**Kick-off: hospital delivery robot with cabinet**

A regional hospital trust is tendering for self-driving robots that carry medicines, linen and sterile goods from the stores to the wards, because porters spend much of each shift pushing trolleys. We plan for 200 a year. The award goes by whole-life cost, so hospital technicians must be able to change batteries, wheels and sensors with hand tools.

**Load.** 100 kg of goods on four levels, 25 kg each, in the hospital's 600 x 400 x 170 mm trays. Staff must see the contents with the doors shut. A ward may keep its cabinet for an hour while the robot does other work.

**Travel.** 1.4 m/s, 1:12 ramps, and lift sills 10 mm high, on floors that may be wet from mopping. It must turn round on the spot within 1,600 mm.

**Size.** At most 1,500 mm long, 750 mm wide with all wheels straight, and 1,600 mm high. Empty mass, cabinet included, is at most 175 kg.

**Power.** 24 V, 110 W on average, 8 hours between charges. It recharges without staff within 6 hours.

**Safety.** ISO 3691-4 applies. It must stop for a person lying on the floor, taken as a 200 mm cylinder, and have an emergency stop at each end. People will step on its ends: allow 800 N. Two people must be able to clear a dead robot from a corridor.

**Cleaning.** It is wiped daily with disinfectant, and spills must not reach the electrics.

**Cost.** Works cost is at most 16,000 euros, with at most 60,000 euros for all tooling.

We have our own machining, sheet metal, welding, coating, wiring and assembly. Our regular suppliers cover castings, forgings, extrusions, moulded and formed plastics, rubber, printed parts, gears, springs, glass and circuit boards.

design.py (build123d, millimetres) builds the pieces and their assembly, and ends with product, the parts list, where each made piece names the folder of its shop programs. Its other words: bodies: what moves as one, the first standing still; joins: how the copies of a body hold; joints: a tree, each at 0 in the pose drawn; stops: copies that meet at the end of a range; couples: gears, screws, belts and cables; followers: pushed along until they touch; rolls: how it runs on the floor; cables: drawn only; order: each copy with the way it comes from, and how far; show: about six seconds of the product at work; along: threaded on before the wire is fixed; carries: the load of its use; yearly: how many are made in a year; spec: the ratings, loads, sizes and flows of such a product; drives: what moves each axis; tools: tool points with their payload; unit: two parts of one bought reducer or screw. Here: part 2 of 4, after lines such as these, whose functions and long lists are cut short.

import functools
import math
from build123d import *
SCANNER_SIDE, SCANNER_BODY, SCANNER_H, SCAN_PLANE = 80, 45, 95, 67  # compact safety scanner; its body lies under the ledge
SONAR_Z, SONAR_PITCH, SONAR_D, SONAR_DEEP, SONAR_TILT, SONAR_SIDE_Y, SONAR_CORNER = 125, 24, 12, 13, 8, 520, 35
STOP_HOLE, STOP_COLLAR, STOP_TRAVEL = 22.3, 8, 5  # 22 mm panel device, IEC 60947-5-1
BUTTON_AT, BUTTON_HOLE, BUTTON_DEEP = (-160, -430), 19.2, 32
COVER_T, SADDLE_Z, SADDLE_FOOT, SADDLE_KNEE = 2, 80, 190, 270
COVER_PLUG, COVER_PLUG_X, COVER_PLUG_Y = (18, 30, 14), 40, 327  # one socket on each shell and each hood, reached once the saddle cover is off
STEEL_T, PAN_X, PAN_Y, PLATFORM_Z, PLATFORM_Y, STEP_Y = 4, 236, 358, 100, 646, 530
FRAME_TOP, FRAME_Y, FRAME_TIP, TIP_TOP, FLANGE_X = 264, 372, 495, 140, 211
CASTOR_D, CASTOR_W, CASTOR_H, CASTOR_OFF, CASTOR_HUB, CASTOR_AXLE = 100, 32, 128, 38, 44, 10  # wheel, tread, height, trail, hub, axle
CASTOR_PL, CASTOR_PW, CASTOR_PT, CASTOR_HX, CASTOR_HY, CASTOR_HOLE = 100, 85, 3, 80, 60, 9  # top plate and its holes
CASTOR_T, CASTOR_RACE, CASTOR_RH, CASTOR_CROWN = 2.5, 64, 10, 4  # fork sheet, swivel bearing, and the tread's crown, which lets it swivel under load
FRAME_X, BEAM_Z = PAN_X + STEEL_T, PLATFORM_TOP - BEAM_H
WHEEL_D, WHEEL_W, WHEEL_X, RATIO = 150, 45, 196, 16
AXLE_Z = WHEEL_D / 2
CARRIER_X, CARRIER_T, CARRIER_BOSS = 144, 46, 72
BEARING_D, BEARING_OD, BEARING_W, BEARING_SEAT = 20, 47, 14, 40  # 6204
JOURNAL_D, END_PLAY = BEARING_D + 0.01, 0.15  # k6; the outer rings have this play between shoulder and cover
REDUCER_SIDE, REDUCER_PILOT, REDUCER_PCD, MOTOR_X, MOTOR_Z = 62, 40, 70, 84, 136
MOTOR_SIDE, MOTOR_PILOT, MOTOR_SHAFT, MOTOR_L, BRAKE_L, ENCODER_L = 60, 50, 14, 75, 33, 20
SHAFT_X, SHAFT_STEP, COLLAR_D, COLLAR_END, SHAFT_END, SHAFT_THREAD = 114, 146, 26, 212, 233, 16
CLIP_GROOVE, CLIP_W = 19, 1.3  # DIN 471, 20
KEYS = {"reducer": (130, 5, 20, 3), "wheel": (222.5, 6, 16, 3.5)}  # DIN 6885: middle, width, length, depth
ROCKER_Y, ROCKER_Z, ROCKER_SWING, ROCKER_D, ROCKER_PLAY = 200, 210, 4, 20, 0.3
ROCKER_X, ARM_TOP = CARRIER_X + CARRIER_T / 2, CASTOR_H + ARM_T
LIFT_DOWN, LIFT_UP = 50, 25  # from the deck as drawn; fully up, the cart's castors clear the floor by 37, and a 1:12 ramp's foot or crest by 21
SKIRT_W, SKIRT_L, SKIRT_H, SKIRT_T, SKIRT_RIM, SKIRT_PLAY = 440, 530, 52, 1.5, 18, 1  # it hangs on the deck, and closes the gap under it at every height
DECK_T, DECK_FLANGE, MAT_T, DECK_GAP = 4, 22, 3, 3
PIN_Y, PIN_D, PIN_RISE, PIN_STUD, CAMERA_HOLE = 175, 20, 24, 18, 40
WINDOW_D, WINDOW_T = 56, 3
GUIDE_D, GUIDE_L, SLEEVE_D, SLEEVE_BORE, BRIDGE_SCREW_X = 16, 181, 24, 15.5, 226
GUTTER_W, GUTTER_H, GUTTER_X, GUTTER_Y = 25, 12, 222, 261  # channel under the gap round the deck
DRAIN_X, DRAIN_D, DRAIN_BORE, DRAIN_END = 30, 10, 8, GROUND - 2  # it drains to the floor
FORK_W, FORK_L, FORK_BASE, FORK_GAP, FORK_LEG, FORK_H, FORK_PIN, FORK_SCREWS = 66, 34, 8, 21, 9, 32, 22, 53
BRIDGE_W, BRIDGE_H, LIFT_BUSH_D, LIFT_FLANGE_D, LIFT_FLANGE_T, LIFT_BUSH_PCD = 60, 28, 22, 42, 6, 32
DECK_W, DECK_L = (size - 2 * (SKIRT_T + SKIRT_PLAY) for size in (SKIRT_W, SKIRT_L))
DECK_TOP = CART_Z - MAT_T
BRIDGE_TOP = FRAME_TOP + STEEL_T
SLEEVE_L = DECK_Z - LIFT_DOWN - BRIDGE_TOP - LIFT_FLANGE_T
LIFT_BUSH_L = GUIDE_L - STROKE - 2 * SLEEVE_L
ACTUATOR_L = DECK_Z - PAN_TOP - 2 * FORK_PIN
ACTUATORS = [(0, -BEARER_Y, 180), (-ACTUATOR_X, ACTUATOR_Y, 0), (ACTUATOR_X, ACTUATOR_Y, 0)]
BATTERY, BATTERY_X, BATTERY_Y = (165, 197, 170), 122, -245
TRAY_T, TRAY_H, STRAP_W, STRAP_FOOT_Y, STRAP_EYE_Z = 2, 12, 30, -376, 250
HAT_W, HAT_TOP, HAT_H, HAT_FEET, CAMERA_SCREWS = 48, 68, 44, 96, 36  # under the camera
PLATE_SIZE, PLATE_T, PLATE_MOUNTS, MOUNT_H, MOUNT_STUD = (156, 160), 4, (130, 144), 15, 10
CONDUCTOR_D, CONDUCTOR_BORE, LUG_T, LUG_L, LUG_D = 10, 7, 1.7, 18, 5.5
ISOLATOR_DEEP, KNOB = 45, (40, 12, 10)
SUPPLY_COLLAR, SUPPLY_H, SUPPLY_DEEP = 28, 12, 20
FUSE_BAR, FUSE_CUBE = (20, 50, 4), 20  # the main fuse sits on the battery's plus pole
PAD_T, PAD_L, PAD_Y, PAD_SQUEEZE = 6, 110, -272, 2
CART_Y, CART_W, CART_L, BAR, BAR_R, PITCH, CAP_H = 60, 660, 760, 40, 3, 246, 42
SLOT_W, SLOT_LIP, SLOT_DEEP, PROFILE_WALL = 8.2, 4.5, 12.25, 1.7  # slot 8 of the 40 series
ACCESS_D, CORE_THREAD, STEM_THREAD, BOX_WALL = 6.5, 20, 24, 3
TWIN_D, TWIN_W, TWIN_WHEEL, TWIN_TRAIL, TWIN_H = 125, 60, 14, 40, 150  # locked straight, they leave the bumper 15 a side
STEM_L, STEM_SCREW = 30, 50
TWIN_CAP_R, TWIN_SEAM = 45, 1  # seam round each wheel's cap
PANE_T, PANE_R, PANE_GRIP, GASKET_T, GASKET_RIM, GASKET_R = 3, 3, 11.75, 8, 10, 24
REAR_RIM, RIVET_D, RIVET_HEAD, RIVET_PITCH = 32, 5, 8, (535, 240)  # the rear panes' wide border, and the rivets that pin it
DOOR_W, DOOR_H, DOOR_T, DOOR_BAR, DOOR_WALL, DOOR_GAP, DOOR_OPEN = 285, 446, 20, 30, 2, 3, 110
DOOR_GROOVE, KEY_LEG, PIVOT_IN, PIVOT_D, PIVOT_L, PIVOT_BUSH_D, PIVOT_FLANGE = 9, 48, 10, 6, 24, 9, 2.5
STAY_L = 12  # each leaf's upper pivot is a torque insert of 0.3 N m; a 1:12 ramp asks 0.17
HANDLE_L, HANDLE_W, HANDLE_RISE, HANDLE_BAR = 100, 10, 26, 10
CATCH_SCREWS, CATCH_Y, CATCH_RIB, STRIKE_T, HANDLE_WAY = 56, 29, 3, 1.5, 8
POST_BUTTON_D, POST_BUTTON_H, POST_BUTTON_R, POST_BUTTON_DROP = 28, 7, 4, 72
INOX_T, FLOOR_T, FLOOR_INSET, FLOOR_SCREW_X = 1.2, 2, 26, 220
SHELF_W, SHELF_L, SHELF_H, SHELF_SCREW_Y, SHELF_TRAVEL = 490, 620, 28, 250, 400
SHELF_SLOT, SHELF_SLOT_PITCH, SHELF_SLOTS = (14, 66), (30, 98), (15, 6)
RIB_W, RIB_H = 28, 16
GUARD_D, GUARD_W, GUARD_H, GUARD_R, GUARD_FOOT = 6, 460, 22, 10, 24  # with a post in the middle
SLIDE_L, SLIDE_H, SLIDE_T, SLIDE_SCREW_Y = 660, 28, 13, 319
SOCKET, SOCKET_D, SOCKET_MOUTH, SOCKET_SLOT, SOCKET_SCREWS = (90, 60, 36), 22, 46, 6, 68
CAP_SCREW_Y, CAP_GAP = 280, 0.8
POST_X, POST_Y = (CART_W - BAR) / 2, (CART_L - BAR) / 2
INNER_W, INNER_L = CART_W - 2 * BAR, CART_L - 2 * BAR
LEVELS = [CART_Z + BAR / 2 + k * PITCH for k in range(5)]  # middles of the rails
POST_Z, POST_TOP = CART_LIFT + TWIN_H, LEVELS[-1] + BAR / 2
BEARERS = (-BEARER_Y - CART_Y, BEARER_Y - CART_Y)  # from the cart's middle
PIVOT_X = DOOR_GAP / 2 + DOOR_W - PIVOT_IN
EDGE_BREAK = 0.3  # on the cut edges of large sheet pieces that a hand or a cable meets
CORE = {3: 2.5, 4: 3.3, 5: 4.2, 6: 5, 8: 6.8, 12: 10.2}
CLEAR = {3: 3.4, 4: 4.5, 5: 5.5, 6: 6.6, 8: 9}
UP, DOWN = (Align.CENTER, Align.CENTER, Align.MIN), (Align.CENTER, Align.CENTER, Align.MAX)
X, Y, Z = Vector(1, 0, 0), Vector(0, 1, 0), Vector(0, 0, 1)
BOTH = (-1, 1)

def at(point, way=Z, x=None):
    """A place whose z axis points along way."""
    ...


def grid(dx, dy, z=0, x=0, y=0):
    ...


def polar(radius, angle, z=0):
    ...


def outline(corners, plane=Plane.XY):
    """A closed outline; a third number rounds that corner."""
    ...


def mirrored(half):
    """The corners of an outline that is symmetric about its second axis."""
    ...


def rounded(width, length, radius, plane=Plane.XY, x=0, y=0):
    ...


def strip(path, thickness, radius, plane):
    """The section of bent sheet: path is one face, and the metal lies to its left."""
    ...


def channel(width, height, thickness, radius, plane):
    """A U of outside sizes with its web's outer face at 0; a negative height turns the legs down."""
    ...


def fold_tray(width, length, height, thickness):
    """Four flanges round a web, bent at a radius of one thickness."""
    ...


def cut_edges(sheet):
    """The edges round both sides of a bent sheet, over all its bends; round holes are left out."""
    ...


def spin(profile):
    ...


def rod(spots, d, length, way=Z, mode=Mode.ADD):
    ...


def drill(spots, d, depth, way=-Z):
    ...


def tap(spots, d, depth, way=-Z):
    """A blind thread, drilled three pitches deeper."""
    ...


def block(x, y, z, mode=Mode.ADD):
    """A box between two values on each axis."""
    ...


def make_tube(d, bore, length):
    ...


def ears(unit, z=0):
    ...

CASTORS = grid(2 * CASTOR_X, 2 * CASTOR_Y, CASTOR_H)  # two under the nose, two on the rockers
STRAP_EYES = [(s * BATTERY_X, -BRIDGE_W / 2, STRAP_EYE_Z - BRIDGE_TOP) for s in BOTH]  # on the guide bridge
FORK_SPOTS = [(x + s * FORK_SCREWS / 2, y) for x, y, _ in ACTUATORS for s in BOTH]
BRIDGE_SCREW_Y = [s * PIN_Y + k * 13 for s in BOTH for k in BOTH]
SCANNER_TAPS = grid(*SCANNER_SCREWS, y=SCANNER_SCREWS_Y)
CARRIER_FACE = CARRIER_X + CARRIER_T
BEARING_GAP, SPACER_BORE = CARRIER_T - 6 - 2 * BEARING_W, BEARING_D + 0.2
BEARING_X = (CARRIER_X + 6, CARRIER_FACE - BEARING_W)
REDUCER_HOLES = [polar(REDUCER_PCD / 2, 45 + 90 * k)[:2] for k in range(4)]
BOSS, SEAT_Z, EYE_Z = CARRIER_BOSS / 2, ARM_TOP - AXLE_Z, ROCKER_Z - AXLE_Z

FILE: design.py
SHAFT_PROFILE = [(0, SHAFT_X), (MOTOR_SHAFT / 2 - 0.5, SHAFT_X), (MOTOR_SHAFT / 2, SHAFT_X + 0.5), (MOTOR_SHAFT / 2, SHAFT_STEP), (JOURNAL_D / 2 - 0.5, SHAFT_STEP), (JOURNAL_D / 2, SHAFT_STEP + 0.5),
                 (JOURNAL_D / 2, CARRIER_FACE), (COLLAR_D / 2, CARRIER_FACE), (COLLAR_D / 2, COLLAR_END), (BEARING_D / 2, COLLAR_END), (BEARING_D / 2, SHAFT_END - 0.5), (BEARING_D / 2 - 0.5, SHAFT_END), (0, SHAFT_END)]
KEY_SEATS = {"reducer": MOTOR_SHAFT / 2, "wheel": BEARING_D / 2}


def key_outline(name):
    middle, width, length, depth = KEYS[name]
    with BuildSketch(Plane((0, KEY_SEATS[name] - depth, middle), x_dir=Z, z_dir=Y)) as key:
        SlotOverall(length, width)
    return key.sketch


def make_wheel_shaft():
    with BuildPart() as shaft:
        spin(SHAFT_PROFILE)
        with Locations((0, 0, BEARING_X[0]), (0, 0, CARRIER_FACE)):  # the circlip's groove, and a run-out for the grinding wheel
            add(make_tube(COLLAR_D, CLIP_GROOVE, CLIP_W).moved(Pos(0, 0, -CLIP_W)), mode=Mode.SUBTRACT)
        for name in KEYS:
            extrude(key_outline(name), 10, mode=Mode.SUBTRACT)
        tap([(0, 0, SHAFT_END)], 8, SHAFT_THREAD)
    return shaft.part


def make_bearing_spacer():
    return make_tube(COLLAR_D, SPACER_BORE, BEARING_GAP)


END_CAP_D, END_CAP_T, HUB_END = 44, 5, SHAFT_END + 1


def make_end_cap():
    return make_tube(END_CAP_D, CLEAR[8], END_CAP_T)


SHAFT_CHAMFER, END_THREAD = 0.8, 18


def make_shaft(d, length):
    with BuildPart() as shaft:
        Cylinder(d / 2, length, align=UP)
        chamfer(shaft.edges().filter_by(GeomType.CIRCLE), SHAFT_CHAMFER)
        tap([(0, 0, 0)], 8, END_THREAD, Z)
        tap([(0, 0, length)], 8, END_THREAD)
    return shaft.part


def make_rocker_shaft():
    return make_shaft(ROCKER_D, 2 * FRAME_X)


# ================================================================ Lift
LIFT_BUSH_SCREWS = [polar(LIFT_BUSH_PCD / 2, a) for a in (0, 180)]


def make_guide_shaft():
    return make_shaft(GUIDE_D, GUIDE_L)


def make_short_sleeve():
    return make_tube(SLEEVE_D, SLEEVE_BORE, SLEEVE_L)


GUTTER_HOLES = [(BRIDGE_SCREW_X - GUTTER_X, 0, y) for y in BRIDGE_SCREW_Y]
GUTTER_DRAIN, DRAIN_L = (0, 0, DRAIN_X), BRIDGE_TOP - DRAIN_END


def make_gutter(half, holes, d):
    """Along z, open toward +y, and mitred so that +x is the outside of the ring."""
    w = GUTTER_W / 2
    with BuildPart() as gutter:
        extrude(outline(mirrored([(w, 0), (w, GUTTER_H), (w - COVER_T, GUTTER_H), (w - COVER_T, COVER_T)])), half + w, both=True)
        extrude(outline([(-w, w - half), (w, -w - half), (w, half + w), (-w, half - w)], Plane.XZ), GUTTER_H, both=True, mode=Mode.INTERSECT)
        drill(holes, d, COVER_T, Y)
    return gutter.part


def make_side_gutter():
    return make_gutter(GUTTER_Y, GUTTER_HOLES, CLEAR[4])


def make_end_gutter():
    return make_gutter(GUTTER_X, [GUTTER_DRAIN], DRAIN_BORE)


def make_drain_tube():
    return make_tube(DRAIN_D, DRAIN_BORE, DRAIN_L)


def make_guide_bridge():
    with BuildPart() as bridge:
        extrude(channel(BRIDGE_W, -BRIDGE_H, STEEL_T, STEEL_T, Plane.YZ), FLANGE_X - 3, both=True)
        Box(2 * PAN_X - 6, BRIDGE_W - 4 * STEEL_T - 2, STEEL_T, align=DOWN)
        drill([(0, 0, 0)], LIFT_BUSH_D + 1, STEEL_T)
        drill(LIFT_BUSH_SCREWS, 4, STEEL_T)
        drill(STRAP_EYES, 4, STEEL_T, Y)
        drill([(s * BRIDGE_SCREW_X, y - PIN_Y, 0) for s in BOTH for y in BRIDGE_SCREW_Y[2:]], CLEAR[5], STEEL_T)
    return bridge.part


LIFT_BUSH_BORE = GUIDE_D + 0.1
LIFT_BUSH_PROFILE = [(0, LIFT_FLANGE_T - LIFT_BUSH_L), (LIFT_BUSH_D / 2 - 0.5, LIFT_FLANGE_T - LIFT_BUSH_L), (LIFT_BUSH_D / 2, LIFT_FLANGE_T - LIFT_BUSH_L + 0.5), (LIFT_BUSH_D / 2, 0),
                     (LIFT_FLANGE_D / 2, 0), (LIFT_FLANGE_D / 2, LIFT_FLANGE_T), (0, LIFT_FLANGE_T)]


def make_lift_bush():
    with BuildPart() as bush:
        spin(LIFT_BUSH_PROFILE)
        Hole(LIFT_BUSH_BORE / 2)
        drill(LIFT_BUSH_SCREWS, CLEAR[4], LIFT_FLANGE_T, Z)
    return bush.part


def make_lift_deck():
    with BuildPart() as deck:
        fold_tray(DECK_W, DECK_L, -DECK_FLANGE, DECK_T)
        drill([(0, 0, 0)], CAMERA_HOLE, DECK_T)
        drill([(0, s * PIN_Y, 0) for s in BOTH], CLEAR[8], DECK_T)
        drill([(*p, 0) for p in FORK_SPOTS], CLEAR[5], DECK_T)
    return deck.part


SKIRT_OPENING = (SKIRT_W - 2 * SKIRT_RIM, SKIRT_L - 2 * SKIRT_RIM)
SKIRT_DROP = DECK_TOP + SKIRT_T - SKIRT_H - BRIDGE_TOP - COVER_T  # until it stands in the gutter


def make_deck_skirt():
    """Its rim lies on the deck. When the deck sinks it is left standing in the gutter, flush with the saddle cover."""
    with BuildPart() as skirt:
        fold_tray(SKIRT_W, SKIRT_L, -SKIRT_H, SKIRT_T)
        extrude(rounded(*SKIRT_OPENING, 6), -SKIRT_T, mode=Mode.SUBTRACT)
    return skirt.part


def make_camera_window():
    with BuildPart() as window:
        Cylinder(WINDOW_D / 2, WINDOW_T, align=UP)
    return window.part


def make_deck_mat():
    with BuildPart() as mat:
        extrude(rounded(*(size - 4 for size in SKIRT_OPENING), 4), MAT_T)
        drill([(0, 0, 0)], CAMERA_HOLE, MAT_T, Z)
        drill([(0, s * PIN_Y, 0) for s in BOTH], PIN_D + 2, MAT_T, Z)
        drill([(*p, 0) for p in FORK_SPOTS], 12, MAT_T, Z)
    return mat.part


PIN_L, PIN_BAR_D, PIN_BAR_Z, PIN_RELIEF = PIN_RISE + MAT_T, 5, 9, 6.2
PIN_SPIGOT_D, PIN_SPIGOT_L, PIN_LEAD, PIN_RELIEF_W = CLEAR[8] - 0.4, DECK_T - 0.5, 0.5, 3  # the spigot locates the deck in its coated hole and takes its side load
PIN_THREAD = PIN_STUD - PIN_SPIGOT_L - PIN_RELIEF_W  # set in the guide shaft with medium thread lock
PIN_SPIGOT = [(4, -PIN_SPIGOT_L), (PIN_SPIGOT_D / 2, PIN_LEAD - PIN_SPIGOT_L), (PIN_SPIGOT_D / 2, 0), (PIN_D / 2, 0)]
SOCKET_CONE = 30  # degrees from the face
PIN_NOSE_D, PIN_TIP_D = 16, 6  # the nose has the slope of the socket's funnel, and slides on it along a line
PIN_NOSE_L = (PIN_NOSE_D - PIN_TIP_D) / 2 * math.tan(math.radians(SOCKET_CONE))
PIN_PROFILE = [(0, -PIN_STUD), (3, -PIN_STUD), (4, 1 - PIN_STUD), (4, PIN_THREAD - PIN_STUD), (PIN_RELIEF / 2, PIN_THREAD - PIN_STUD), (PIN_RELIEF / 2, -PIN_SPIGOT_L), *PIN_SPIGOT,
               (PIN_D / 2, PIN_L - 6), (PIN_NOSE_D / 2, PIN_L - PIN_NOSE_L), (PIN_TIP_D / 2, PIN_L), (0, PIN_L)]


def make_coupling_pin():
    with BuildPart() as pin:
        spin(PIN_PROFILE)
        drill([(PIN_D / 2, 0, PIN_BAR_Z)], PIN_BAR_D, PIN_D, -X)  # for a tommy bar
    return pin.part


FORK_BORE = 6.1
FORK_SECTION = mirrored([(FORK_W / 2, 0, 1), (FORK_W / 2, FORK_BASE, 1), (FORK_GAP / 2 + FORK_LEG, FORK_BASE, 1.5), (FORK_GAP / 2 + FORK_LEG, FORK_H, 2), (FORK_GAP / 2, FORK_H, 1), (FORK_GAP / 2, FORK_BASE, 1.5)])


def make_actuator_fork():
    with BuildPart() as fork:
        extrude(outline(FORK_SECTION, Plane.XZ), FORK_L / 2, both=True)
        drill([(0, 0, FORK_PIN)], FORK_BORE, FORK_W, X)
        drill([(0, 0, FORK_PIN)], 5, FORK_W, -X)
        drill([(s * FORK_SCREWS / 2, 0, 0) for s in BOTH], 5, FORK_BASE, Z)
    return fork.part


# ================================================================ Cart: its own origin lies on the floor under its middle
HALF = BAR / 2
SKIN = HALF - PROFILE_WALL
SLOT_HALF = [(SLOT_W / 2, HALF + 1), (SLOT_W / 2, HALF - SLOT_LIP), (7, HALF - SLOT_LIP), (7, SKIN), (11, SKIN), (11, 12.4), (6.35, HALF - SLOT_DEEP)]
VOID_HALF = [(11, SKIN), *SLOT_HALF[-2:]]


@functools.cache
def bar_section(slots, core):
    """The 40 x 40 profile, with slots on as many faces, counted from +y toward -x; the others are closed."""
    with BuildSketch() as section:
        RectangleRounded(BAR, BAR, BAR_R)
        for k in range(4):
            add(Rot(0, 0, 90 * k) * outline(mirrored(SLOT_HALF if k < slots else VOID_HALF)), mode=Mode.SUBTRACT)
        with GridLocations(31, 31, 2, 2):
            RectangleRounded(5.4, 5.4, 1.2, mode=Mode.SUBTRACT)
        Circle(core / 2, mode=Mode.SUBTRACT)
    return section.sketch


@functools.cache
def box_section():
    """The closed 40 x 40 profile of the door rails: 3 mm above and below for the pivots, and a rib for the catch's screws."""
    with BuildSketch() as section:
        RectangleRounded(BAR, BAR, 2)
        RectangleRounded(BAR - 4, BAR - 2 * BOX_WALL, 1, mode=Mode.SUBTRACT)
        Rectangle(BAR - 1, 2)
        Rectangle(2, BAR - 1)
        Circle(7.5)
        with Locations((HALF - CATCH_Y, BOX_WALL - HALF + CATCH_RIB / 2)):
            Rectangle(8, CATCH_RIB)
        Circle(CORE[8] / 2, mode=Mode.SUBTRACT)
    return section.sketch


POST_L = POST_TOP - POST_Z
POST_WAYS = [((0, HALF, z - POST_Z), -Y) for z in LEVELS] + [((HALF, 0, z - POST_Z), -X) for z in LEVELS[::2]]


def make_post():
    with BuildPart() as post:
        extrude(bar_section(4, CORE[12]), POST_L)
        drill([(0, 0, 0)], 12, STEM_THREAD, Z)
        for spot, way in POST_WAYS:  # the key reaches each connector through these
            drill([spot], ACCESS_D, BAR, way)
    return post.part


def tap_ends(length):
    for end in BOTH:
        drill([(0, 0, end * length / 2)], 8, CORE_THREAD, -end * Z)


def make_rail(length, ways=()):
    """Along z; the closed face is +x."""
    with BuildPart() as rail:
        extrude(bar_section(3, CORE[8]), length / 2, both=True)
        tap_ends(length)
        if ways:
            drill([(HALF, 0, z) for z in ways], ACCESS_D, BAR, -X)
    return rail.part


def make_side_rail():
    return make_rail(INNER_L)


def make_floor_rail():
    return make_rail(INNER_L, BEARERS)


def make_cross_rail():
    return make_rail(INNER_W)


PIVOT_HOLES = [(HALF - PIVOT_IN, HALF, s * PIVOT_X) for s in BOTH]
CATCH_HOLES = [(HALF - CATCH_Y, -HALF, s * CATCH_SCREWS / 2) for s in BOTH]


def make_door_rail():
    with BuildPart() as rail:
        extrude(box_section(), INNER_W / 2, both=True)
        tap_ends(INNER_W)
        for side in BOTH:
            drill([(x, side * y, z) for x, y, z in PIVOT_HOLES], PIVOT_BUSH_D, BOX_WALL, -side * Y)
        drill(CATCH_HOLES, 4, BOX_WALL + CATCH_RIB, Y)
    return rail.part


COVER_SECTION = mirrored([(SLOT_W / 2, 0), (SLOT_W / 2, -SLOT_LIP), (SLOT_W / 2 + 0.7, -SLOT_LIP), (3.9, -7), (3.1, -7), (3.1, -1.2)])


def make_slot_cover():
    with BuildPart() as cover:
        extrude(outline(COVER_SECTION), POST_L)
    return cover.part


def make_post_button():
    with BuildPart() as button:
        Cylinder(POST_BUTTON_D / 2, POST_BUTTON_H, align=UP)
        fillet(button.edges().group_by(Axis.Z)[-1], POST_BUTTON_R)
    return button.part


SIDE_WINDOW, REAR_WINDOW = (INNER_L, PITCH - BAR), (INNER_W, 2 * PITCH - BAR)
DOOR_PANE = (DOOR_W - 2 * (DOOR_BAR - DOOR_GROOVE) - 1, DOOR_H - 2 * (DOOR_BAR - DOOR_GROOVE) - 1)


RIVETS = grid(*RIVET_PITCH)


def gripped(window):
    return [size + 2 * PANE_GRIP for size in window]


def make_pane(size, rivets=()):
    with BuildPart() as pane:
        extrude(rounded(*size, PANE_R), PANE_T)
        if rivets:
            drill(rivets, RIVET_D, PANE_T, Z)
    return pane.part


def make_side_pane():
    return make_pane(gripped(SIDE_WINDOW))


def make_rear_pane():
    return make_pane(gripped(REAR_WINDOW), RIVETS)


def make_door_pane():
    return make_pane(DOOR_PANE)


def make_gasket(window, rim, rivets=()):
    """Closed-cell EPDM at its free thickness. It is tucked in from inside once the frame is tight, and the slot's lip squeezes it by 35 %."""
    with BuildPart() as gasket:
        extrude(rounded(*(size + 2 * SLOT_LIP + 1 for size in window), 3), GASKET_T)
        extrude(rounded(*(size - 2 * rim for size in window), GASKET_R), GASKET_T, mode=Mode.SUBTRACT)
        if rivets:
            drill(rivets, RIVET_D, GASKET_T, Z)
    return gasket.part


def make_side_gasket():
    return make_gasket(SIDE_WINDOW, GASKET_RIM)


def make_rear_gasket():
    return make_gasket(REAR_WINDOW, REAR_RIM, RIVETS)


KEY_W, KEY_T = DOOR_BAR - DOOR_GROOVE - 2 * DOOR_WALL, DOOR_T - 2 * DOOR_WALL


@functools.cache
def door_section():
    """x runs from the leaf's edge toward its pane."""
    groove, gap = DOOR_BAR - DOOR_GROOVE, PANE_T / 2 + 0.2
    with BuildSketch() as section:
        add(outline([(0, -DOOR_T / 2, 3), (DOOR_BAR, -DOOR_T / 2, 0.8), (DOOR_BAR, -gap), (groove, -gap), (groove, gap), (DOOR_BAR, gap), (DOOR_BAR, DOOR_T / 2, 0.8), (0, DOOR_T / 2, 3)]))
        with Locations((groove / 2, 0)):
            RectangleRounded(KEY_W, KEY_T, 0.4, mode=Mode.SUBTRACT)
        with Locations(*[(DOOR_BAR - DOOR_GROOVE / 2 - 1, s * 6) for s in BOTH]):
            Rectangle(DOOR_GROOVE - 2, 4, mode=Mode.SUBTRACT)
    return section.sketch


def mitred(length):
    extrude(door_section(), length / 2, both=True)
    extrude(outline([(0, -length / 2), (DOOR_BAR, DOOR_BAR - length / 2), (DOOR_BAR, length / 2 - DOOR_BAR), (0, length / 2)], Plane.XZ), DOOR_T, both=True, mode=Mode.INTERSECT)


def make_hinge_stile():
    with BuildPart() as stile:
        mitred(DOOR_H)
    return stile.part


HANDLE_IN, HANDLE_THREAD = 14, 8
HANDLE_SCREWS = [(HANDLE_IN, DOOR_T / 2, s * (HANDLE_L - HANDLE_BAR) / 2) for s in BOTH]


def make_handle_stile():
    with BuildPart() as stile:
        mitred(DOOR_H)
        drill(HANDLE_SCREWS, CLEAR[4], DOOR_T, -Y)
        drill(HANDLE_SCREWS, HANDLE_WAY, DOOR_WALL, -Y)  # the heads pass the back wall
    return stile.part


DOOR_PIVOT, PIVOT_WAY, PIVOT_SEAT_D, PIVOT_SEAT = (0, 0, DOOR_W / 2 - PIVOT_IN), PIVOT_D + 0.5, PIVOT_D + 0.1, 15


def make_door_bar():
    with BuildPart() as bar:
        mitred(DOOR_W)
        drill([DOOR_PIVOT], PIVOT_WAY, DOOR_WALL + 1, X)
    return bar.part


KEY_PLAY = 0.15
KEY_OUT, KEY_IN = DOOR_WALL + KEY_PLAY, DOOR_WALL + KEY_W - KEY_PLAY
KEY_SECTION = [(KEY_OUT, KEY_OUT, 1), (KEY_LEG, KEY_OUT, 2), (KEY_LEG, KEY_IN, 2), (KEY_IN, KEY_IN), (KEY_IN, KEY_LEG, 2), (KEY_OUT, KEY_LEG, 2)]
KEY_CUT = KEY_T - 1


def make_corner_key():
    """From the leaf's corner; every key has the pivot's hole, so that there is one kind."""
    with BuildPart() as key:
        extrude(outline(KEY_SECTION), KEY_CUT / 2, both=True)
        drill([(PIVOT_IN, 0, 0)], PIVOT_SEAT_D, PIVOT_SEAT, Y)
    return key.part


PIVOT_BUSH_PROFILE = [(0, -6), (PIVOT_BUSH_D / 2 - 0.45, -6), (PIVOT_BUSH_D / 2 + 0.05, -5), (PIVOT_BUSH_D / 2 + 0.05, 0), (7, 0), (7, PIVOT_FLANGE), (0, PIVOT_FLANGE)]
PIVOT_BORE = PIVOT_D + 0.2


def make_pivot_bush():
    with BuildPart() as bush:
        spin(PIVOT_BUSH_PROFILE)
        Hole(PIVOT_BORE / 2)
    return bush.part


HANDLE_OUTLINE = mirrored([(HANDLE_L / 2 - HANDLE_BAR, HANDLE_RISE - 7, 4), (HANDLE_L / 2 - HANDLE_BAR, 0), (HANDLE_L / 2, 0), (HANDLE_L / 2, HANDLE_RISE, 5)])


def make_handle():
    with BuildPart() as handle:
        extrude(outline(HANDLE_OUTLINE), HANDLE_W)
        tap([(z, 0, HANDLE_W / 2) for _, _, z in HANDLE_SCREWS], 4, HANDLE_THREAD, Y)
    return handle.part


FLOOR_SCREWS = [(s * FLOOR_SCREW_X, y, 0) for y in BEARERS for s in BOTH]


def make_tier_floor():
    x, y, notch = CART_W / 2 - FLOOR_INSET, CART_L / 2 - FLOOR_INSET, BAR - FLOOR_INSET + 1
    with BuildPart() as floor:
        extrude(outline(mirrored([(x - notch, -y), (x - notch, notch - y, 1), (x, notch - y), (x, y - notch), (x - notch, y - notch, 1), (x - notch, y)])), FLOOR_T)
        drill(FLOOR_SCREWS, CLEAR[5], FLOOR_T, Z)
    return floor.part


GUARD_Y, GUARD_POST_TOP = -(SHELF_L + GUARD_D) / 2, GUARD_H - GUARD_D / 2


def make_shelf():
    with BuildPart() as shelf:
        fold_tray(SHELF_W, SHELF_L, -SHELF_H, INOX_T)
        with BuildSketch():
            with GridLocations(*SHELF_SLOT_PITCH, *SHELF_SLOTS):
                SlotOverall(SHELF_SLOT[1], SHELF_SLOT[0], rotation=90)
        extrude(amount=-INOX_T, mode=Mode.SUBTRACT)
        drill([(SHELF_W / 2, s * SHELF_SCREW_Y, -SHELF_H / 2) for s in BOTH], CLEAR[5], SHELF_W, -X)
    return shelf.part


def make_shelf_rib():
    with BuildPart() as rib:
        extrude(channel(RIB_W, -RIB_H, INOX_T, INOX_T, Plane.YZ), SHELF_W / 2 - 3 * INOX_T, both=True)
    return rib.part


def make_shelf_guard():
    with BuildPart() as guard:
        with BuildLine(Plane.XZ):
            FilletPolyline((-GUARD_W / 2, -GUARD_FOOT), (-GUARD_W / 2, GUARD_H), (GUARD_W / 2, GUARD_H), (GUARD_W / 2, -GUARD_FOOT), radius=GUARD_R)
        with BuildSketch(Plane.XY.offset(-GUARD_FOOT)):
            with Locations((-GUARD_W / 2, 0)):
                Circle(GUARD_D / 2)
        sweep()
    return guard.part


def make_guard_post():
    with BuildPart() as post:
        rod([(0, 0, -GUARD_FOOT)], GUARD_D, GUARD_FOOT + GUARD_POST_TOP)
    return post.part


CAP_SCREWS = grid(2 * POST_X, 2 * CAP_SCREW_Y)


def make_cap(brushed=True):
    t = COVER_T
    with BuildPart() as cap:
        fold_tray(CART_W, CART_L, -CAP_H, t)
        for side in BOTH:  # the flanges run on, and close the corners
            block((-CART_W / 2, CART_W / 2), (side * (CART_L / 2 - t), side * CART_L / 2), (-CAP_H, -3 * t))
            block((side * (CART_W / 2 - t), side * CART_W / 2), (t + CAP_GAP - CART_L / 2, CART_L / 2 - t - CAP_GAP), (-CAP_H, -3 * t))
        drill(CAP_SCREWS, CLEAR[5], t)
        if brushed:
            chamfer(cut_edges(cap), EDGE_BREAK)
    return cap.part


SOCKET_HOLES = [(s * SOCKET_SCREWS / 2, -SOCKET[1] / 2, HALF) for s in BOTH]


def make_socket(slot):
    rise = (SOCKET_MOUTH - SOCKET_D) / 2 * math.tan(math.radians(SOCKET_CONE))
    half = [(SOCKET_MOUTH / 2, 0), (SOCKET_D / 2, rise), (SOCKET_D / 2, SOCKET[2])]
    with BuildPart() as socket:
        Box(*SOCKET, align=UP)
        for y in {-slot / 2, slot / 2}:
            revolve(outline([(0, 0), *half, (0, SOCKET[2])], Plane.XZ.offset(-y)), Axis((0, y, 0), Z), mode=Mode.SUBTRACT)
        if slot:
            extrude(outline(mirrored(half), Plane.XZ), slot / 2, both=True, mode=Mode.SUBTRACT)
        drill(SOCKET_HOLES, CLEAR[6], SOCKET[1], Y)
    return socket.part


def make_pin_socket():
    return make_socket(0)


def make_pin_slot():
    return make_socket(SOCKET_SLOT)


# ================================================================ Bought parts
BUTTON_HEADS = {3: (5.7, 1.65, 2), 4: (7.6, 2.2, 2.5), 5: (9.5, 2.75, 3), 8: (14, 4.4, 5)}  # ISO 7380: across, high, key
CAP_HEADS = {4: (7, 4, 3), 5: (8.5, 5, 4), 6: (10, 6, 5), 8: (13, 8, 6), 12: (18, 12, 10)}  # ISO 4762


def hexagon(across, z=0):
    with BuildSketch(Plane.XY.offset(z)) as sketch:
        RegularPolygon(across / 2, 6, major_radius=False)
    return sketch.sketch


def key_socket(key, top, depth):
    extrude(hexagon(key, top), -depth, mode=Mode.SUBTRACT)


@functools.cache
def make_button_screw(d, length):
    across, high, key = BUTTON_HEADS[d]
    with BuildPart() as screw:
        spin([(0, -length), (d / 2 - 0.5, -length), (d / 2, 0.5 - length), (d / 2, 0), (across / 2, 0), (across / 2, 0.15 * high), (0.45 * across, 0.4 * high), (0.2 * across + 0.3, high), (0, high)])
        key_socket(key, high, 0.55 * high)
    return screw.part


@functools.cache
def make_cap_screw(d, length, shoulder=0):
    """With a shoulder: ISO 7379, one size larger than its thread."""
    across, high, key = CAP_HEADS[d + bool(shoulder)]
    with BuildPart() as screw:
        Cylinder(d / 2, length + shoulder, align=DOWN)
        if shoulder:
            Cylinder((d + 1) / 2, shoulder, align=DOWN)
        Cylinder(across / 2, high, align=UP)
        chamfer(screw.edges().group_by(Axis.Z)[-1] + screw.edges().group_by(Axis.Z)[0], 0.4)
        key_socket(key, high, 0.55 * high)
    return screw.part


@functools.cache
def make_sunk_screw(length):
    with BuildPart() as screw:  # ISO 10642 M5
        spin([(0, -length), (2, -length), (2.5, 0.5 - length), (2.5, -3.1), (5.6, 0), (0, 0)])
        key_socket(3, 0, 1.9)
    return screw.part


LOCK_NUTS = {4: (7, 3.2, 5), 8: (13, 6.8, 9.2)}  # ISO 10511: across flats, height of the thread, height in all


def make_lock_nut(d):
    across, thread, high = LOCK_NUTS[d]
    with BuildPart() as nut:
        extrude(hexagon(across), thread)
        spin([(0, thread), (0.47 * across, thread), (0.4 * across, high), (0, high)])
        Hole(d / 2)
    return nut.part


def make_standoff(d, across, length, stud):
    with BuildPart() as standoff:
        extrude(hexagon(across), length)
        Cylinder(d / 2, stud, align=DOWN)
        drill([(0, 0, length)], d, min(2.4 * d, length - 2))
    return standoff.part


def make_hammer_nut(d):
    with BuildPart() as nut:
        extrude(outline(mirrored([(7, -5), (9.5, -2.5), (9.5, 0), (3.9, 0), (3.9, 2.2)]), Plane.YZ), 3.9, both=True)
        Hole(d / 2)
    return nut.part


def make_dowel(d, length):
    with BuildPart() as dowel:
        Cylinder(d / 2, length, align=UP)
        chamfer(dowel.edges().filter_by(GeomType.CIRCLE), 0.5)
    return dowel.part


def make_key(name):
    with BuildPart() as key:
        extrude(key_outline(name), KEYS[name][1])
    return key.part


def keyway(name, z):
    _, width, _, depth = KEYS[name]
    block((-width / 2, width / 2), (0, KEY_SEATS[name] - depth + width + 0.3), z, Mode.SUBTRACT)

def make_circlip():
    with BuildPart() as clip:
        add(make_tube(24.5, CLIP_GROOVE, 1.2))
        block((-5, 5), (10, 13.5), (0, 1.2))
        block((-1, 1), (0, 15), (0, 1.2), Mode.SUBTRACT)
    return clip.part


def make_bearing_outer():
    with BuildPart() as ring:
        add(make_tube(BEARING_OD, 28.8, BEARING_W))
        drill([(0, 0, z) for z in (0.3, BEARING_W)], 38.4, 0.3)
    return ring.part


HUB_D = WHEEL_D - 20
TAPER = [(17.5, COLLAR_END), (19, HUB_END)]  # taper-lock bush 1108


def make_wheel_hub():
    rim, end = HUB_D / 2, WHEEL_X + WHEEL_W
    with BuildPart() as hub:
        spin([*TAPER, (28, HUB_END), (31, HUB_END - 6), (rim - 8, HUB_END - 6), (rim - 6, end), (rim, end), (rim, WHEEL_X), (rim - 6, WHEEL_X), (rim - 8, HUB_END - 13), (31, HUB_END - 13), (28, COLLAR_END)])
    return hub.part


def make_wheel_tread():
    with BuildPart() as tread:
        spin([(HUB_D / 2, WHEEL_X), (WHEEL_D / 2, WHEEL_X, 4), (WHEEL_D / 2, WHEEL_X + WHEEL_W, 4), (HUB_D / 2, WHEEL_X + WHEEL_W)])
    return tread.part


def make_taper_bush():
    with BuildPart() as bush:
        spin([(BEARING_D / 2, COLLAR_END), *TAPER, (BEARING_D / 2, HUB_END)])
        keyway("wheel", (COLLAR_END, HUB_END))
        block((-0.75, 0.75), (0, -20), (COLLAR_END, HUB_END), Mode.SUBTRACT)
    return bush.part


MOTOR_Y, MOTOR_STUB = MOTOR_Z - AXLE_Z, 30  # along the reducer's input, from the axle
CLAMP_AT = (11.5, 5, -11)
MOTOR_HOLES = [polar(REDUCER_PCD / 2, 45 + 90 * k) for k in range(4)]


def make_reducer_case():
    """z is the axle, y the input."""
    side = REDUCER_SIDE / 2
    with BuildPart() as case:
        extrude(rounded(REDUCER_SIDE, REDUCER_SIDE, 5, Plane.XY.offset(MOTOR_X - side + 1)), CARRIER_X - MOTOR_X + side - 1)
        rod([(0, 0, CARRIER_X)], REDUCER_PILOT, 3)
        rod([(0, 0, MOTOR_X)], 52, MOTOR_Y, Y)
        extrude(rounded(MOTOR_SIDE, MOTOR_SIDE, 4, Plane((0, MOTOR_Y, MOTOR_X), x_dir=X, z_dir=Y)), -16)
        drill([(0, 0, CARRIER_X + 3)], 25.2, CARRIER_X + 3 - MOTOR_X + 12.1)
        drill([(0, MOTOR_Y, MOTOR_X)], 22.2, MOTOR_Y, -Y)
        drill([(0, MOTOR_Y, MOTOR_X)], MOTOR_PILOT, 4, -Y)
        drill([(0, MOTOR_Y, MOTOR_X)], 38, 17.2, -Y)
        for s in BOTH:  # for the key of the clamp screw
            drill([(-side, MOTOR_Y + CLAMP_AT[2], MOTOR_X + s * CLAMP_AT[0])], 5, REDUCER_SIDE, X)
        drill([(*p, CARRIER_X) for p in REDUCER_HOLES], 5, 14)
        drill([(x, MOTOR_Y, MOTOR_X + y) for x, y, _ in MOTOR_HOLES], 4, 12, -Y)
    return case.part


def make_reducer_output():
    with BuildPart() as output:
        rod([(0, 0, MOTOR_X - 12)], 25, SHAFT_STEP - 0.5 - MOTOR_X + 12)
        drill([(0, 0, SHAFT_STEP)], MOTOR_SHAFT, SHAFT_STEP - SHAFT_X + 2)
        keyway("reducer", (SHAFT_X - 2, SHAFT_STEP))
    return output.part


def make_reducer_input():
    """A slit hub that clamps the motor's shaft; z = 0 at the motor's flange."""
    with BuildPart() as hub:
        rod([(0, 0, -5)], 22, MOTOR_Y - 5 - 13, -Z)
        rod([(0, 0, -5)], 36, 12, -Z)
        drill([(0, 0, 0)], MOTOR_SHAFT, MOTOR_STUB + 1)
        block((0, 20), (-0.75, 0.75), (0, -24), Mode.SUBTRACT)
        drill([CLAMP_AT], 7.5, 15, Y)
        drill([CLAMP_AT], CLEAR[4], CLAMP_AT[1], -Y)
        drill([CLAMP_AT], 4, 25, -Y)
    return hub.part


def motor_section():
    with BuildSketch() as section:
        RectangleRounded(MOTOR_SIDE, MOTOR_SIDE, 4)
        with Locations(*MOTOR_HOLES):
            Rectangle(12, 12, mode=Mode.SUBTRACT)
    return section.sketch


MOTOR_FLANGE = 7


def make_motor_stator():
    with BuildPart() as stator:
        extrude(motor_section(), MOTOR_L)
        extrude(rounded(MOTOR_SIDE, MOTOR_SIDE, 4), MOTOR_FLANGE)
        Cylinder(MOTOR_PILOT / 2, 3, align=DOWN)
        block((-9, 9), (MOTOR_SIDE / 2, MOTOR_SIDE / 2 + 12), (MOTOR_L - 24, MOTOR_L - 4))  # socket for the phases
        drill([(0, 0, -3)], MOTOR_SHAFT + 0.2, MOTOR_L + 3, Z)
        drill([(0, 0, 14)], 33, 48, Z)
        drill(MOTOR_HOLES, CLEAR[4], MOTOR_FLANGE, Z)
    return stator.part


def make_motor_rotor():
    with BuildPart() as rotor:
        rod([(0, 0, -MOTOR_STUB)], MOTOR_SHAFT, MOTOR_STUB + MOTOR_L)
        rod([(0, 0, 14.2)], 32, 47.6)
        rod([(0, 0, MOTOR_L)], 8, BRAKE_L + 10)
    return rotor.part


def make_motor_brake():
    with BuildPart() as brake:
        extrude(motor_section(), BRAKE_L)
        block((-7, 7), (MOTOR_SIDE / 2, MOTOR_SIDE / 2 + 10), (8, 22))
        Hole(4.1)
    return brake.part


def make_motor_encoder():
    with BuildPart() as encoder:
        Cylinder(25, ENCODER_L, align=UP)
        fillet(encoder.edges().group_by(Axis.Z)[-1], 3)
        block((-8, 8), (20, MOTOR_SIDE / 2 + 6), (2, 14))
        drill([(0, 0, 0)], 8.2, 12, Z)
    return encoder.part


def make_castor_plate():
    with BuildPart() as plate:
        with Locations((0, 0, -CASTOR_PT / 2)):
            Box(CASTOR_PL, CASTOR_PW, CASTOR_PT)
        fillet(plate.edges().filter_by(Axis.Z), 2.5 * CASTOR_PT)
        with GridLocations(CASTOR_HX, CASTOR_HY, 2, 2):
            Hole(CASTOR_HOLE / 2)
        with Locations((0, 0, -CASTOR_PT)):  # upper ball race
            Cone(0.36 * CASTOR_RACE, 0.46 * CASTOR_RACE, 0.45 * CASTOR_RH, rotation=(180, 0, 0), align=(Align.CENTER, Align.CENTER, Align.MIN))
        floor = CASTOR_PT + CASTOR_RH + CASTOR_T
        with Locations((0, 0, -floor / 2 - 0.2)):  # king pin, riveted under the fork
            Cylinder(CASTOR_AXLE / 2 + 1, floor)
        with Locations((0, 0, -floor - 0.2)):
            Cone(0.8 * CASTOR_AXLE + 1, 0.6 * CASTOR_AXLE, 0.3 * CASTOR_AXLE, rotation=(180, 0, 0), align=(Align.CENTER, Align.CENTER, Align.MIN))
        Cylinder(0.8 * CASTOR_AXLE, CASTOR_PT, mode=Mode.SUBTRACT)  # the pin's head lies sunk in the plate
    return plate.part


def make_castor_fork():
    top, axle = -CASTOR_PT - CASTOR_RH, CASTOR_D / 2 - CASTOR_H
    with BuildPart() as fork:
        with BuildSketch(Plane.YZ):  # bent sheet: a crown and two legs
            with Locations((0, top - CASTOR_H)):
                RectangleRounded(CASTOR_HUB + 2 * CASTOR_T, 2 * CASTOR_H, 2.5 * CASTOR_T)
                RectangleRounded(CASTOR_HUB, 2 * CASTOR_H - 2 * CASTOR_T, 1.5 * CASTOR_T, mode=Mode.SUBTRACT)
        extrude(amount=2 * CASTOR_D, both=True)
        with BuildSketch(Plane.XZ):  # outline from the side
            with Locations((-CASTOR_OFF, axle)):
                Circle(1.3 * CASTOR_AXLE)
            with Locations((0, top - CASTOR_RH / 2)):
                Rectangle(CASTOR_RACE, CASTOR_RH)
            make_hull()
        extrude(amount=CASTOR_D, both=True, mode=Mode.INTERSECT)
        with Locations((0, 0, top)):  # lower ball race
            Cone(CASTOR_RACE / 2, 0.46 * CASTOR_RACE, 0.5 * CASTOR_RH, align=(Align.CENTER, Align.CENTER, Align.MIN))
        with Locations((0, 0, top)):
            Cylinder(CASTOR_AXLE / 2 + 1.1, 3 * CASTOR_RH, mode=Mode.SUBTRACT)
        with Locations(Location((-CASTOR_OFF, 0, axle), (90, 0, 0))):
            Cylinder(CASTOR_AXLE / 2, CASTOR_HUB + 2 * CASTOR_T + 1.6 * CASTOR_AXLE)
        for side in (-1, 1):  # bolt head and nut
            with BuildSketch(Plane((-CASTOR_OFF, side * (CASTOR_HUB / 2 + CASTOR_T), axle), (1, 0, 0), (0, side, 0))):
                RegularPolygon(0.8 * CASTOR_AXLE, 6, major_radius=False)
            extrude(amount=0.65 * CASTOR_AXLE)
    return fork.part


def make_castor_wheel():
    """About its axle."""
    r, w, hub = CASTOR_D / 2, CASTOR_W / 2, CASTOR_HUB / 2 - 0.2
    side = [(r - CASTOR_CROWN, w), (0.66 * r, w), (0.66 * r, 0.4 * w), (CASTOR_AXLE + 1, 0.4 * w), (CASTOR_AXLE + 1, hub), (CASTOR_AXLE / 2 + 0.1, hub)]
    with BuildPart() as wheel:
        with BuildSketch(Plane.XZ):
            with BuildLine():
                Polyline(*side, *[(x, -z) for x, z in side[::-1]])
                ThreePointArc((r - CASTOR_CROWN, -w), (r, 0), side[0])
            make_face()
        revolve(axis=Axis.Z)
    return wheel.part


ACTUATOR_IN, ACTUATOR_OFF, ACTUATOR_MOTOR_TOP, ROD_D = ACTUATOR_L - LIFT_DOWN, 38, 116, 20
ACTUATOR_EYE = FORK_PIN - FORK_BASE - 0.2  # from each pin to the end face


def make_actuator_housing():
    """From the rear pin, which runs along x; the motor lies at +y."""
    with BuildPart() as housing:
        with BuildSketch(Plane.XY.offset(14)):
            with Locations((0, ACTUATOR_OFF / 2)):
                SlotCenterToCenter(ACTUATOR_OFF, 44, rotation=90)
        extrude(amount=30)
        fillet(housing.edges().filter_by(Axis.Z, reverse=True), 2.5)
        block((-10, 10), (-10, 10), (-ACTUATOR_EYE, 15))
        chamfer(housing.edges().group_by(Axis.Z)[0], 1)
        drill([(-10, 0, 0)], 6.2, 20, X)
        rod([(0, 0, 44)], 33, ACTUATOR_IN - 17 - 44)
        rod([(0, 0, ACTUATOR_IN - 31)], 36, 14)
        drill([(0, 0, ACTUATOR_IN)], ROD_D + 0.2, ACTUATOR_IN - 44)
    return housing.part


def make_actuator_motor():
    with BuildPart() as motor:
        rod([(0, ACTUATOR_OFF, 44)], 36, ACTUATOR_MOTOR_TOP - 44)
        fillet(motor.edges().group_by(Axis.Z)[-1], 3)
    return motor.part


def make_actuator_rod():
    """From its pin."""
    with BuildPart() as ram:
        rod([(0, 0, ACTUATOR_EYE)], ROD_D, ACTUATOR_IN + ACTUATOR_EYE - 44, -Z)
        chamfer(ram.edges().group_by(Axis.Z)[-1], 1)
        drill([(-10, 0, 0)], 6.2, 20, X)
    return ram.part


POLES, POLE_Y, POLE_H, POLE_THREAD, DATA_X, DATA_Y = (-55, 55), -70, 3, 10, 32, -30
POLE_TOPS = [(x, POLE_Y, BATTERY[2] + POLE_H) for x in POLES]


def make_battery():
    with BuildPart() as battery:
        extrude(rounded(*BATTERY[:2], 6), BATTERY[2])
        chamfer(battery.edges().group_by(Axis.Z)[0], 1.5)
        rod(POLE_TOPS, 16, POLE_H, -Z)
        drill(POLE_TOPS[1:], 6, POLE_THREAD)
        rod([(s * DATA_X, DATA_Y, BATTERY[2]) for s in BOTH], 12, POLE_H)  # CAN in and out
    return battery.part


FUSE_END = FUSE_BAR[1] - FUSE_BAR[0] / 2


def make_main_fuse():
    with BuildPart() as fuse:
        extrude(rounded(*FUSE_BAR[:2], 3, y=FUSE_END - FUSE_BAR[1] / 2), FUSE_BAR[2])
        extrude(rounded(FUSE_CUBE, FUSE_CUBE, 3, y=FUSE_END - FUSE_CUBE / 2), FUSE_CUBE)
        drill([(0, 0, 0)], CLEAR[6], FUSE_BAR[2], Z)
    return fuse.part


def make_cover_socket():
    with BuildPart() as socket:
        Box(*COVER_PLUG, align=UP)
        chamfer(socket.edges().filter_by(Axis.Y).group_by(Axis.Z)[-1], 2)  # so its plug goes in one way only
    return socket.part


def make_battery_pad():
    with BuildPart() as pad:
        Box(STRAP_W - 5, PAD_L, PAD_T, align=DOWN)
    return pad.part


PLUG_H = 6


def make_unit(size, fins=0):
    """A cased unit with a fixing ear at each end, and a row of plugs on top."""
    x, y, z, screws = size
    with BuildPart() as unit:
        extrude(rounded(x, y, 3), z)
        extrude(rounded(min(x, 24), screws + 12, 3), 2)
        drill(ears(size), CLEAR[4], 2, Z)
        with Locations((0, 0, z)):
            with GridLocations(0, y / 5, 1, 4):
                Box(x / 2, y / 5 - 3, PLUG_H, align=UP)
        if fins:
            with Locations((0, 0, z / 2 + 3)):
                with GridLocations(x, y / (fins + 1), 2, fins):
                    Box(8, y / (fins + 1) - 3, z, mode=Mode.SUBTRACT)
    return unit.part


HEAD_D, HEAD_WINDOW = 60, 20
CAMERA_TAPS = [(s * CAMERA_SCREWS / 2, 0, 0) for s in BOTH]
SCANNER_SOCKETS, CAMERA_SOCKET = [(s * 10, SCANNER_SIDE / 2 + PLUG_H, SCANNER_BODY / 2) for s in BOTH], (-23 - PLUG_H, 0, 16)  # M12


def make_scanner():
    """Body, collar, the conical window through whose middle it scans, and the cap."""
    r, low, high = HEAD_D / 2, SCAN_PLANE - HEAD_WINDOW / 2, SCAN_PLANE + HEAD_WINDOW / 2
    with BuildPart() as scanner:
        extrude(rounded(SCANNER_SIDE, SCANNER_SIDE, 8), SCANNER_BODY)
        spin([(0, SCANNER_BODY), (r, SCANNER_BODY), (r, low), (r - 1, low), (r - 4, high), (r - 3, high), (r - 3, SCANNER_H, 7), (0, SCANNER_H)])
        rod(SCANNER_SOCKETS, 12, PLUG_H, -Y)
        drill(SCANNER_TAPS, 4, 9, Z)
    return scanner.part


def make_camera():
    with BuildPart() as camera:
        extrude(rounded(46, 44, 4), 32)
        spin([(0, 32), (14, 32), (14, 50), (16, 52), (16, 60), (12, 60), (12, 58), (0, 58)])
        rod([CAMERA_SOCKET], 12, PLUG_H, X)
        drill(CAMERA_TAPS, 4, 9, Z)
    return camera.part


SONAR_L = 42


def make_sonar():
    with BuildPart() as sonar:
        block((3 - SONAR_L / 2, SONAR_L / 2 - 3), (-9, 9), (-SONAR_DEEP, -8))
        block((-SONAR_L / 2, SONAR_L / 2), (-4, 4), (-SONAR_DEEP, -8))  # a socket at each end
        rod([(s * SONAR_PITCH / 2, 0, -8) for s in BOTH], SONAR_D, 7.5)
    return sonar.part


PANEL_SEAL, SEAL_FREE = 1, 1.25  # as the nut squeezes it, and as drawn


def make_panel_device(hole, collar, high, deep, stem=0):
    """The body of a switch for one round panel hole; its collar presses a flat seal onto z = 0."""
    with BuildPart() as body:
        rod([(0, 0, PANEL_SEAL)], collar, high - PANEL_SEAL)
        chamfer(body.edges().group_by(Axis.Z)[-1], 0.8)
        rod([(0, 0, PANEL_SEAL)], hole, deep + PANEL_SEAL, -Z)
        if stem:
            drill([(0, 0, high)], stem + 0.3, STOP_TRAVEL + 1)
    return body.part


def make_stop_head(d, rise):
    with BuildPart() as head:
        spin([(0, STOP_COLLAR - 1), (9, STOP_COLLAR - 1), (9, rise - 16), (d / 2, rise - 16, 1.5), (d / 2, rise - 7, 5), (d / 4, rise, 20), (0, rise)])
    return head.part


def make_stop_contacts():
    with BuildPart() as contacts:
        extrude(rounded(29.5, 29.5, 2), -6)
        for side in BOTH:
            block((side * 0.2, side * 10), (-19, 19), (-6, -34))
    return contacts.part


def make_isolator():
    """Its knob shows on or off, and pulls out when off."""
    with BuildPart() as switch:
        add(make_panel_device(22, KNOB[0], 5, ISOLATOR_DEEP))
        extrude(rounded(KNOB[0] - 2, KNOB[1], 5, Plane.XY.offset(5)), KNOB[2])
    return switch.part


def make_key_switch():
    """At "run" or at rest, the only position in which its key comes out."""
    with BuildPart() as switch:
        add(make_panel_device(19, 22, 4, BUTTON_DEEP))
        block((-1, 1), (-4, 4), (4, -16), Mode.SUBTRACT)
    return switch.part


def make_supply_socket():
    """Its two contacts lie sunk, out of a finger's reach; a rib lets the plug in one way only."""
    with BuildPart() as socket:
        add(make_panel_device(22, SUPPLY_COLLAR, SUPPLY_H, SUPPLY_DEEP))
        drill([(0, 0, SUPPLY_H)], 18, 8)
        block((-1.5, 1.5), (7, 10), (SUPPLY_H - 8, SUPPLY_H))
        drill([(s * 4, 0, SUPPLY_H) for s in BOTH], 3, 20)
    return socket.part


def make_lug():
    with BuildPart() as lug:
        extrude(rounded(20, 10, 4.9, x=5), LUG_T)
        rod([(LUG_L, 0, LUG_D / 2)], LUG_D, 8, -X)
        drill([(LUG_L, 0, LUG_D / 2)], 3.8, 8, -X)
        drill([(0, 0, 0)], 6.4, LUG_T, Z)
    return lug.part


def make_rubber_mount():
    with BuildPart() as mount:
        Cylinder(7.5, MOUNT_H, align=UP)
        rod([(0, 0, -MOUNT_STUD)], 4, MOUNT_H + 2 * MOUNT_STUD)
    return mount.part


def make_rubber_foot(height):
    with BuildPart() as foot:
        spin([(0, -height), (8.4, -height), (10, 0), (0, 0)])
    return foot.part


def make_cable_clip():
    """Along y, stuck on x = 0."""
    with BuildPart() as clip:
        extrude(rounded(28, 28, 3, Plane.XZ, -14), 6, both=True)
        extrude(rounded(25, 25, 2, Plane.XZ, -14), 6, both=True, mode=Mode.SUBTRACT)
    return clip.part


def make_hole_plug(hole, wall, head, high, deep):
    """Its barb snaps behind the wall."""
    r, behind = hole / 2, -wall - 0.1
    with BuildPart() as plug:
        spin([(0, high), (head / 2, high), (head / 2, 0), (r - 0.1, 0), (r - 0.1, behind), (r + 0.2, behind - 0.3), (r - 0.4, -deep), (r - 1.2, -deep), (r - 1.2, 0), (0, 0)])
    return plug.part


WASHER_T, SEAL_T, STOP_WASHER = 1.6, 1, (24, 8.4, 2)  # ISO 7093 M6; bonded seal M4; ISO 7093 M8


TWIN_AXLE, TWIN_GAP = TWIN_D / 2 - TWIN_H, TWIN_W / 2 - TWIN_WHEEL


def make_twin_stem():
    """From the post's end. Two lugs enter the post's slots, so that the direction lock catches straight ahead."""
    with BuildPart() as stem:
        spin([(0, -STEM_L), (11, -STEM_L), (11, 5 - STEM_L), (9.5, 5 - STEM_L), (9.5, -4), (19, -4), (19, 0), (0, 0)])
        for turn in (90, -90):
            extrude(Rot(0, 0, turn) * outline(mirrored([(6.3, 8), (10.3, 12)])), 4)
        Hole(6.25)
    return stem.part


@functools.cache
def make_twin_body():
    side = [(-20, -12), (-20, TWIN_AXLE - 20, 25), (10, TWIN_AXLE - 48, 25), (TWIN_TRAIL + 30, TWIN_AXLE - 40, 20), (TWIN_TRAIL + 36, TWIN_AXLE + 50, 25), (22, -12)]
    with BuildPart() as body:
        extrude(outline(side, Plane.YZ), TWIN_GAP - 1, both=True)
        extrude(rounded(2 * TWIN_GAP - 1, 200, TWIN_GAP - 3, y=80.5), -TWIN_H, mode=Mode.INTERSECT)
        spin([(0, -4.2), (19, -4.2), (20, -20), (TWIN_GAP - 2, -46), (0, -46)])
        seat = [(0, -TWIN_H), (9.5, -TWIN_H), (9.5, -STEM_L - 0.2), (11.2, -STEM_L - 0.2), (11.2, 5.2 - STEM_L), (9.6, 5.2 - STEM_L), (9.6, 0), (0, 0)]  # the screw goes in from below
        revolve(outline(seat, Plane.XZ), Axis.Z, mode=Mode.SUBTRACT)
        drill([(-TWIN_W, TWIN_TRAIL, TWIN_AXLE)], 10.2, 2 * TWIN_W, X)
    return body.part


def make_twin_discs():
    """Both wheels' discs on their axle, along z."""
    face = TWIN_W / 2 - 1
    seam = [(TWIN_CAP_R + TWIN_SEAM, face), (TWIN_CAP_R + TWIN_SEAM, face - TWIN_SEAM), (TWIN_CAP_R, face - TWIN_SEAM), (TWIN_CAP_R, face)]
    half = [(5, TWIN_GAP - 0.8), (12, TWIN_GAP - 0.8), (12, TWIN_GAP), (TWIN_D / 2 - 7, TWIN_GAP), (TWIN_D / 2 - 7, face), *seam, (20, TWIN_W / 2), (0, TWIN_W / 2)]
    with BuildPart() as discs:
        spin(half + [(r, -z) for r, z in half[::-1]])
    return discs.part


def make_twin_tyre():
    with BuildPart() as tyre:
        spin([(TWIN_D / 2 - 7, TWIN_GAP), (TWIN_D / 2, TWIN_GAP, 3), (TWIN_D / 2, TWIN_W / 2 - 1, 3), (TWIN_D / 2 - 7, TWIN_W / 2 - 1)])
    return tyre.part


def make_twin_pedal(path, x, tread=None):
    """A lever on the body's trailing side; path runs from the axle."""
    with BuildPart() as pedal:
        extrude(strip([(TWIN_TRAIL + y, TWIN_AXLE + z) for y, z in path], 9, 6, Plane.YZ.offset(x[0])), x[1] - x[0])
        if tread:
            extrude(rounded(2 * TWIN_GAP - 4, 30, 8, Plane.XY.offset(TWIN_AXLE + tread[1]), y=TWIN_TRAIL + tread[0]), 12)
        add(make_twin_body(), mode=Mode.SUBTRACT)
    return pedal.part


def make_brake_pedal():
    return make_twin_pedal([(8, 44), (22, 74), (60, 30), (64, -20)], (3, TWIN_GAP - 4))


def make_steer_pedal():
    return make_twin_pedal([(20, 30), (50, 42), (60, -40)], (4 - TWIN_GAP, -1), (76, -44))


SLIDE_STOP_Y = SLIDE_L / 2 - 40


def make_slide_track():
    """Along y, with its back on x = 0; the runner lies toward -x."""
    with BuildPart() as track:
        block((-10, 0), (-SLIDE_L / 2, SLIDE_L / 2), (-SLIDE_H / 2, SLIDE_H / 2))
        block((-7.6, -4), (-SLIDE_L, SLIDE_L), (-10.1, 10.1), Mode.SUBTRACT)
        block((-10, -4), (-SLIDE_L, SLIDE_L), (-6.2, 6.2), Mode.SUBTRACT)
        block((-4, -2), (SLIDE_STOP_Y - SHELF_TRAVEL - 3, SLIDE_STOP_Y + 3), (-2.2, 2.2), Mode.SUBTRACT)
        with Locations(*[at((-4, s * SLIDE_SCREW_Y, 0), -X) for s in BOTH]):
            CounterSinkHole(CLEAR[5] / 2, 5.6, 5, 90)
    return track.part


def make_slide_runner():
    with BuildPart() as runner:
        block((-7.5, -4.1), (-SHELF_L / 2, SHELF_L / 2), (-10, 10))
        block((-SLIDE_T, -4.1), (-SHELF_L / 2, SHELF_L / 2), (-6, 6))
        block((-4.1, -2.2), (SLIDE_STOP_Y - 3, SLIDE_STOP_Y + 3), (-2, 2))
        drill([(-SLIDE_T, s * SHELF_SCREW_Y, 0) for s in BOTH], 5, 8.9, X)
    return runner.part


def make_slide_lever():
    """On the runner's front end; the track's screw is reached through it."""
    end = -SLIDE_L / 2 - 10
    with BuildPart() as lever:
        extrude(rounded(50, 22, 3, Plane.YZ.offset(-SLIDE_T), x=end + 25), 2.7)
        block((-SLIDE_T - 11, -SLIDE_T), (end + 3, end + 9), (-11, 11))
        block((-SLIDE_T, 0), (end + 14, 0), (-6, 6), Mode.SUBTRACT)
    return lever.part


def make_stay_case():
    """Its knurled shank lies below z = 0; friction clips inside it grip the pin."""
    r = PIVOT_BUSH_D / 2 + 0.025
    with BuildPart() as case:
        spin([(0, -STAY_L), (r - 0.5, -STAY_L), (r, 1 - STAY_L), (r, 0), (7, 0), (7, PIVOT_FLANGE), (0, PIVOT_FLANGE)])
        drill([(0, 0, PIVOT_FLANGE)], PIVOT_BORE, STAY_L)
    return case.part


CATCH_H = 16


def make_catch():
    """Hangs from z = 0; its poles face -y, on y = 0."""
    middle = CATCH_Y - DOOR_T - STRIKE_T
    with BuildPart() as catch:
        block((-21, 21), (0, 2 * middle), (-CATCH_H, 0))
        extrude(rounded(CATCH_SCREWS + 12, 2 * middle - 2, 3, y=middle), -3)
        drill([(s * CATCH_SCREWS / 2, middle, 0) for s in BOTH], CLEAR[4], 3)
    return catch.part


def make_strike():
    with BuildPart() as strike:
        extrude(rounded(16, 12, 2, Plane.XZ), -STRIKE_T)
    return strike.part


# ================================================================ Places
TWICE = [Rot(0, 0, 0), Rot(0, 0, 180)]  # front and rear end; left (+x) and right drive module
AXLES = [side * at((0, 0, AXLE_Z), X, Y) for side in TWICE]
TRAILING = [Pos(p) * Rot(0, 0, -90) for p in CASTORS]
ROCKERS = [Pos(0, ROCKER_Y, EYE_Z) * axle for axle in AXLES]
ARMS = [Pos(0, 0, CASTOR_H), Pos(0, 0, ARM_TOP) * Rot(0, 180, 0)]
MOTORS = [Pos(s * MOTOR_X, 0, MOTOR_Z) * Rot(0, 0, 180) for s in (1, -1)]  # their sockets face the drivers
PINS = [Pos(0, s * PIN_Y, 0) for s in BOTH]
RAMS = [Pos(x, y, 0) * Rot(0, 0, a) for x, y, a in ACTUATORS]
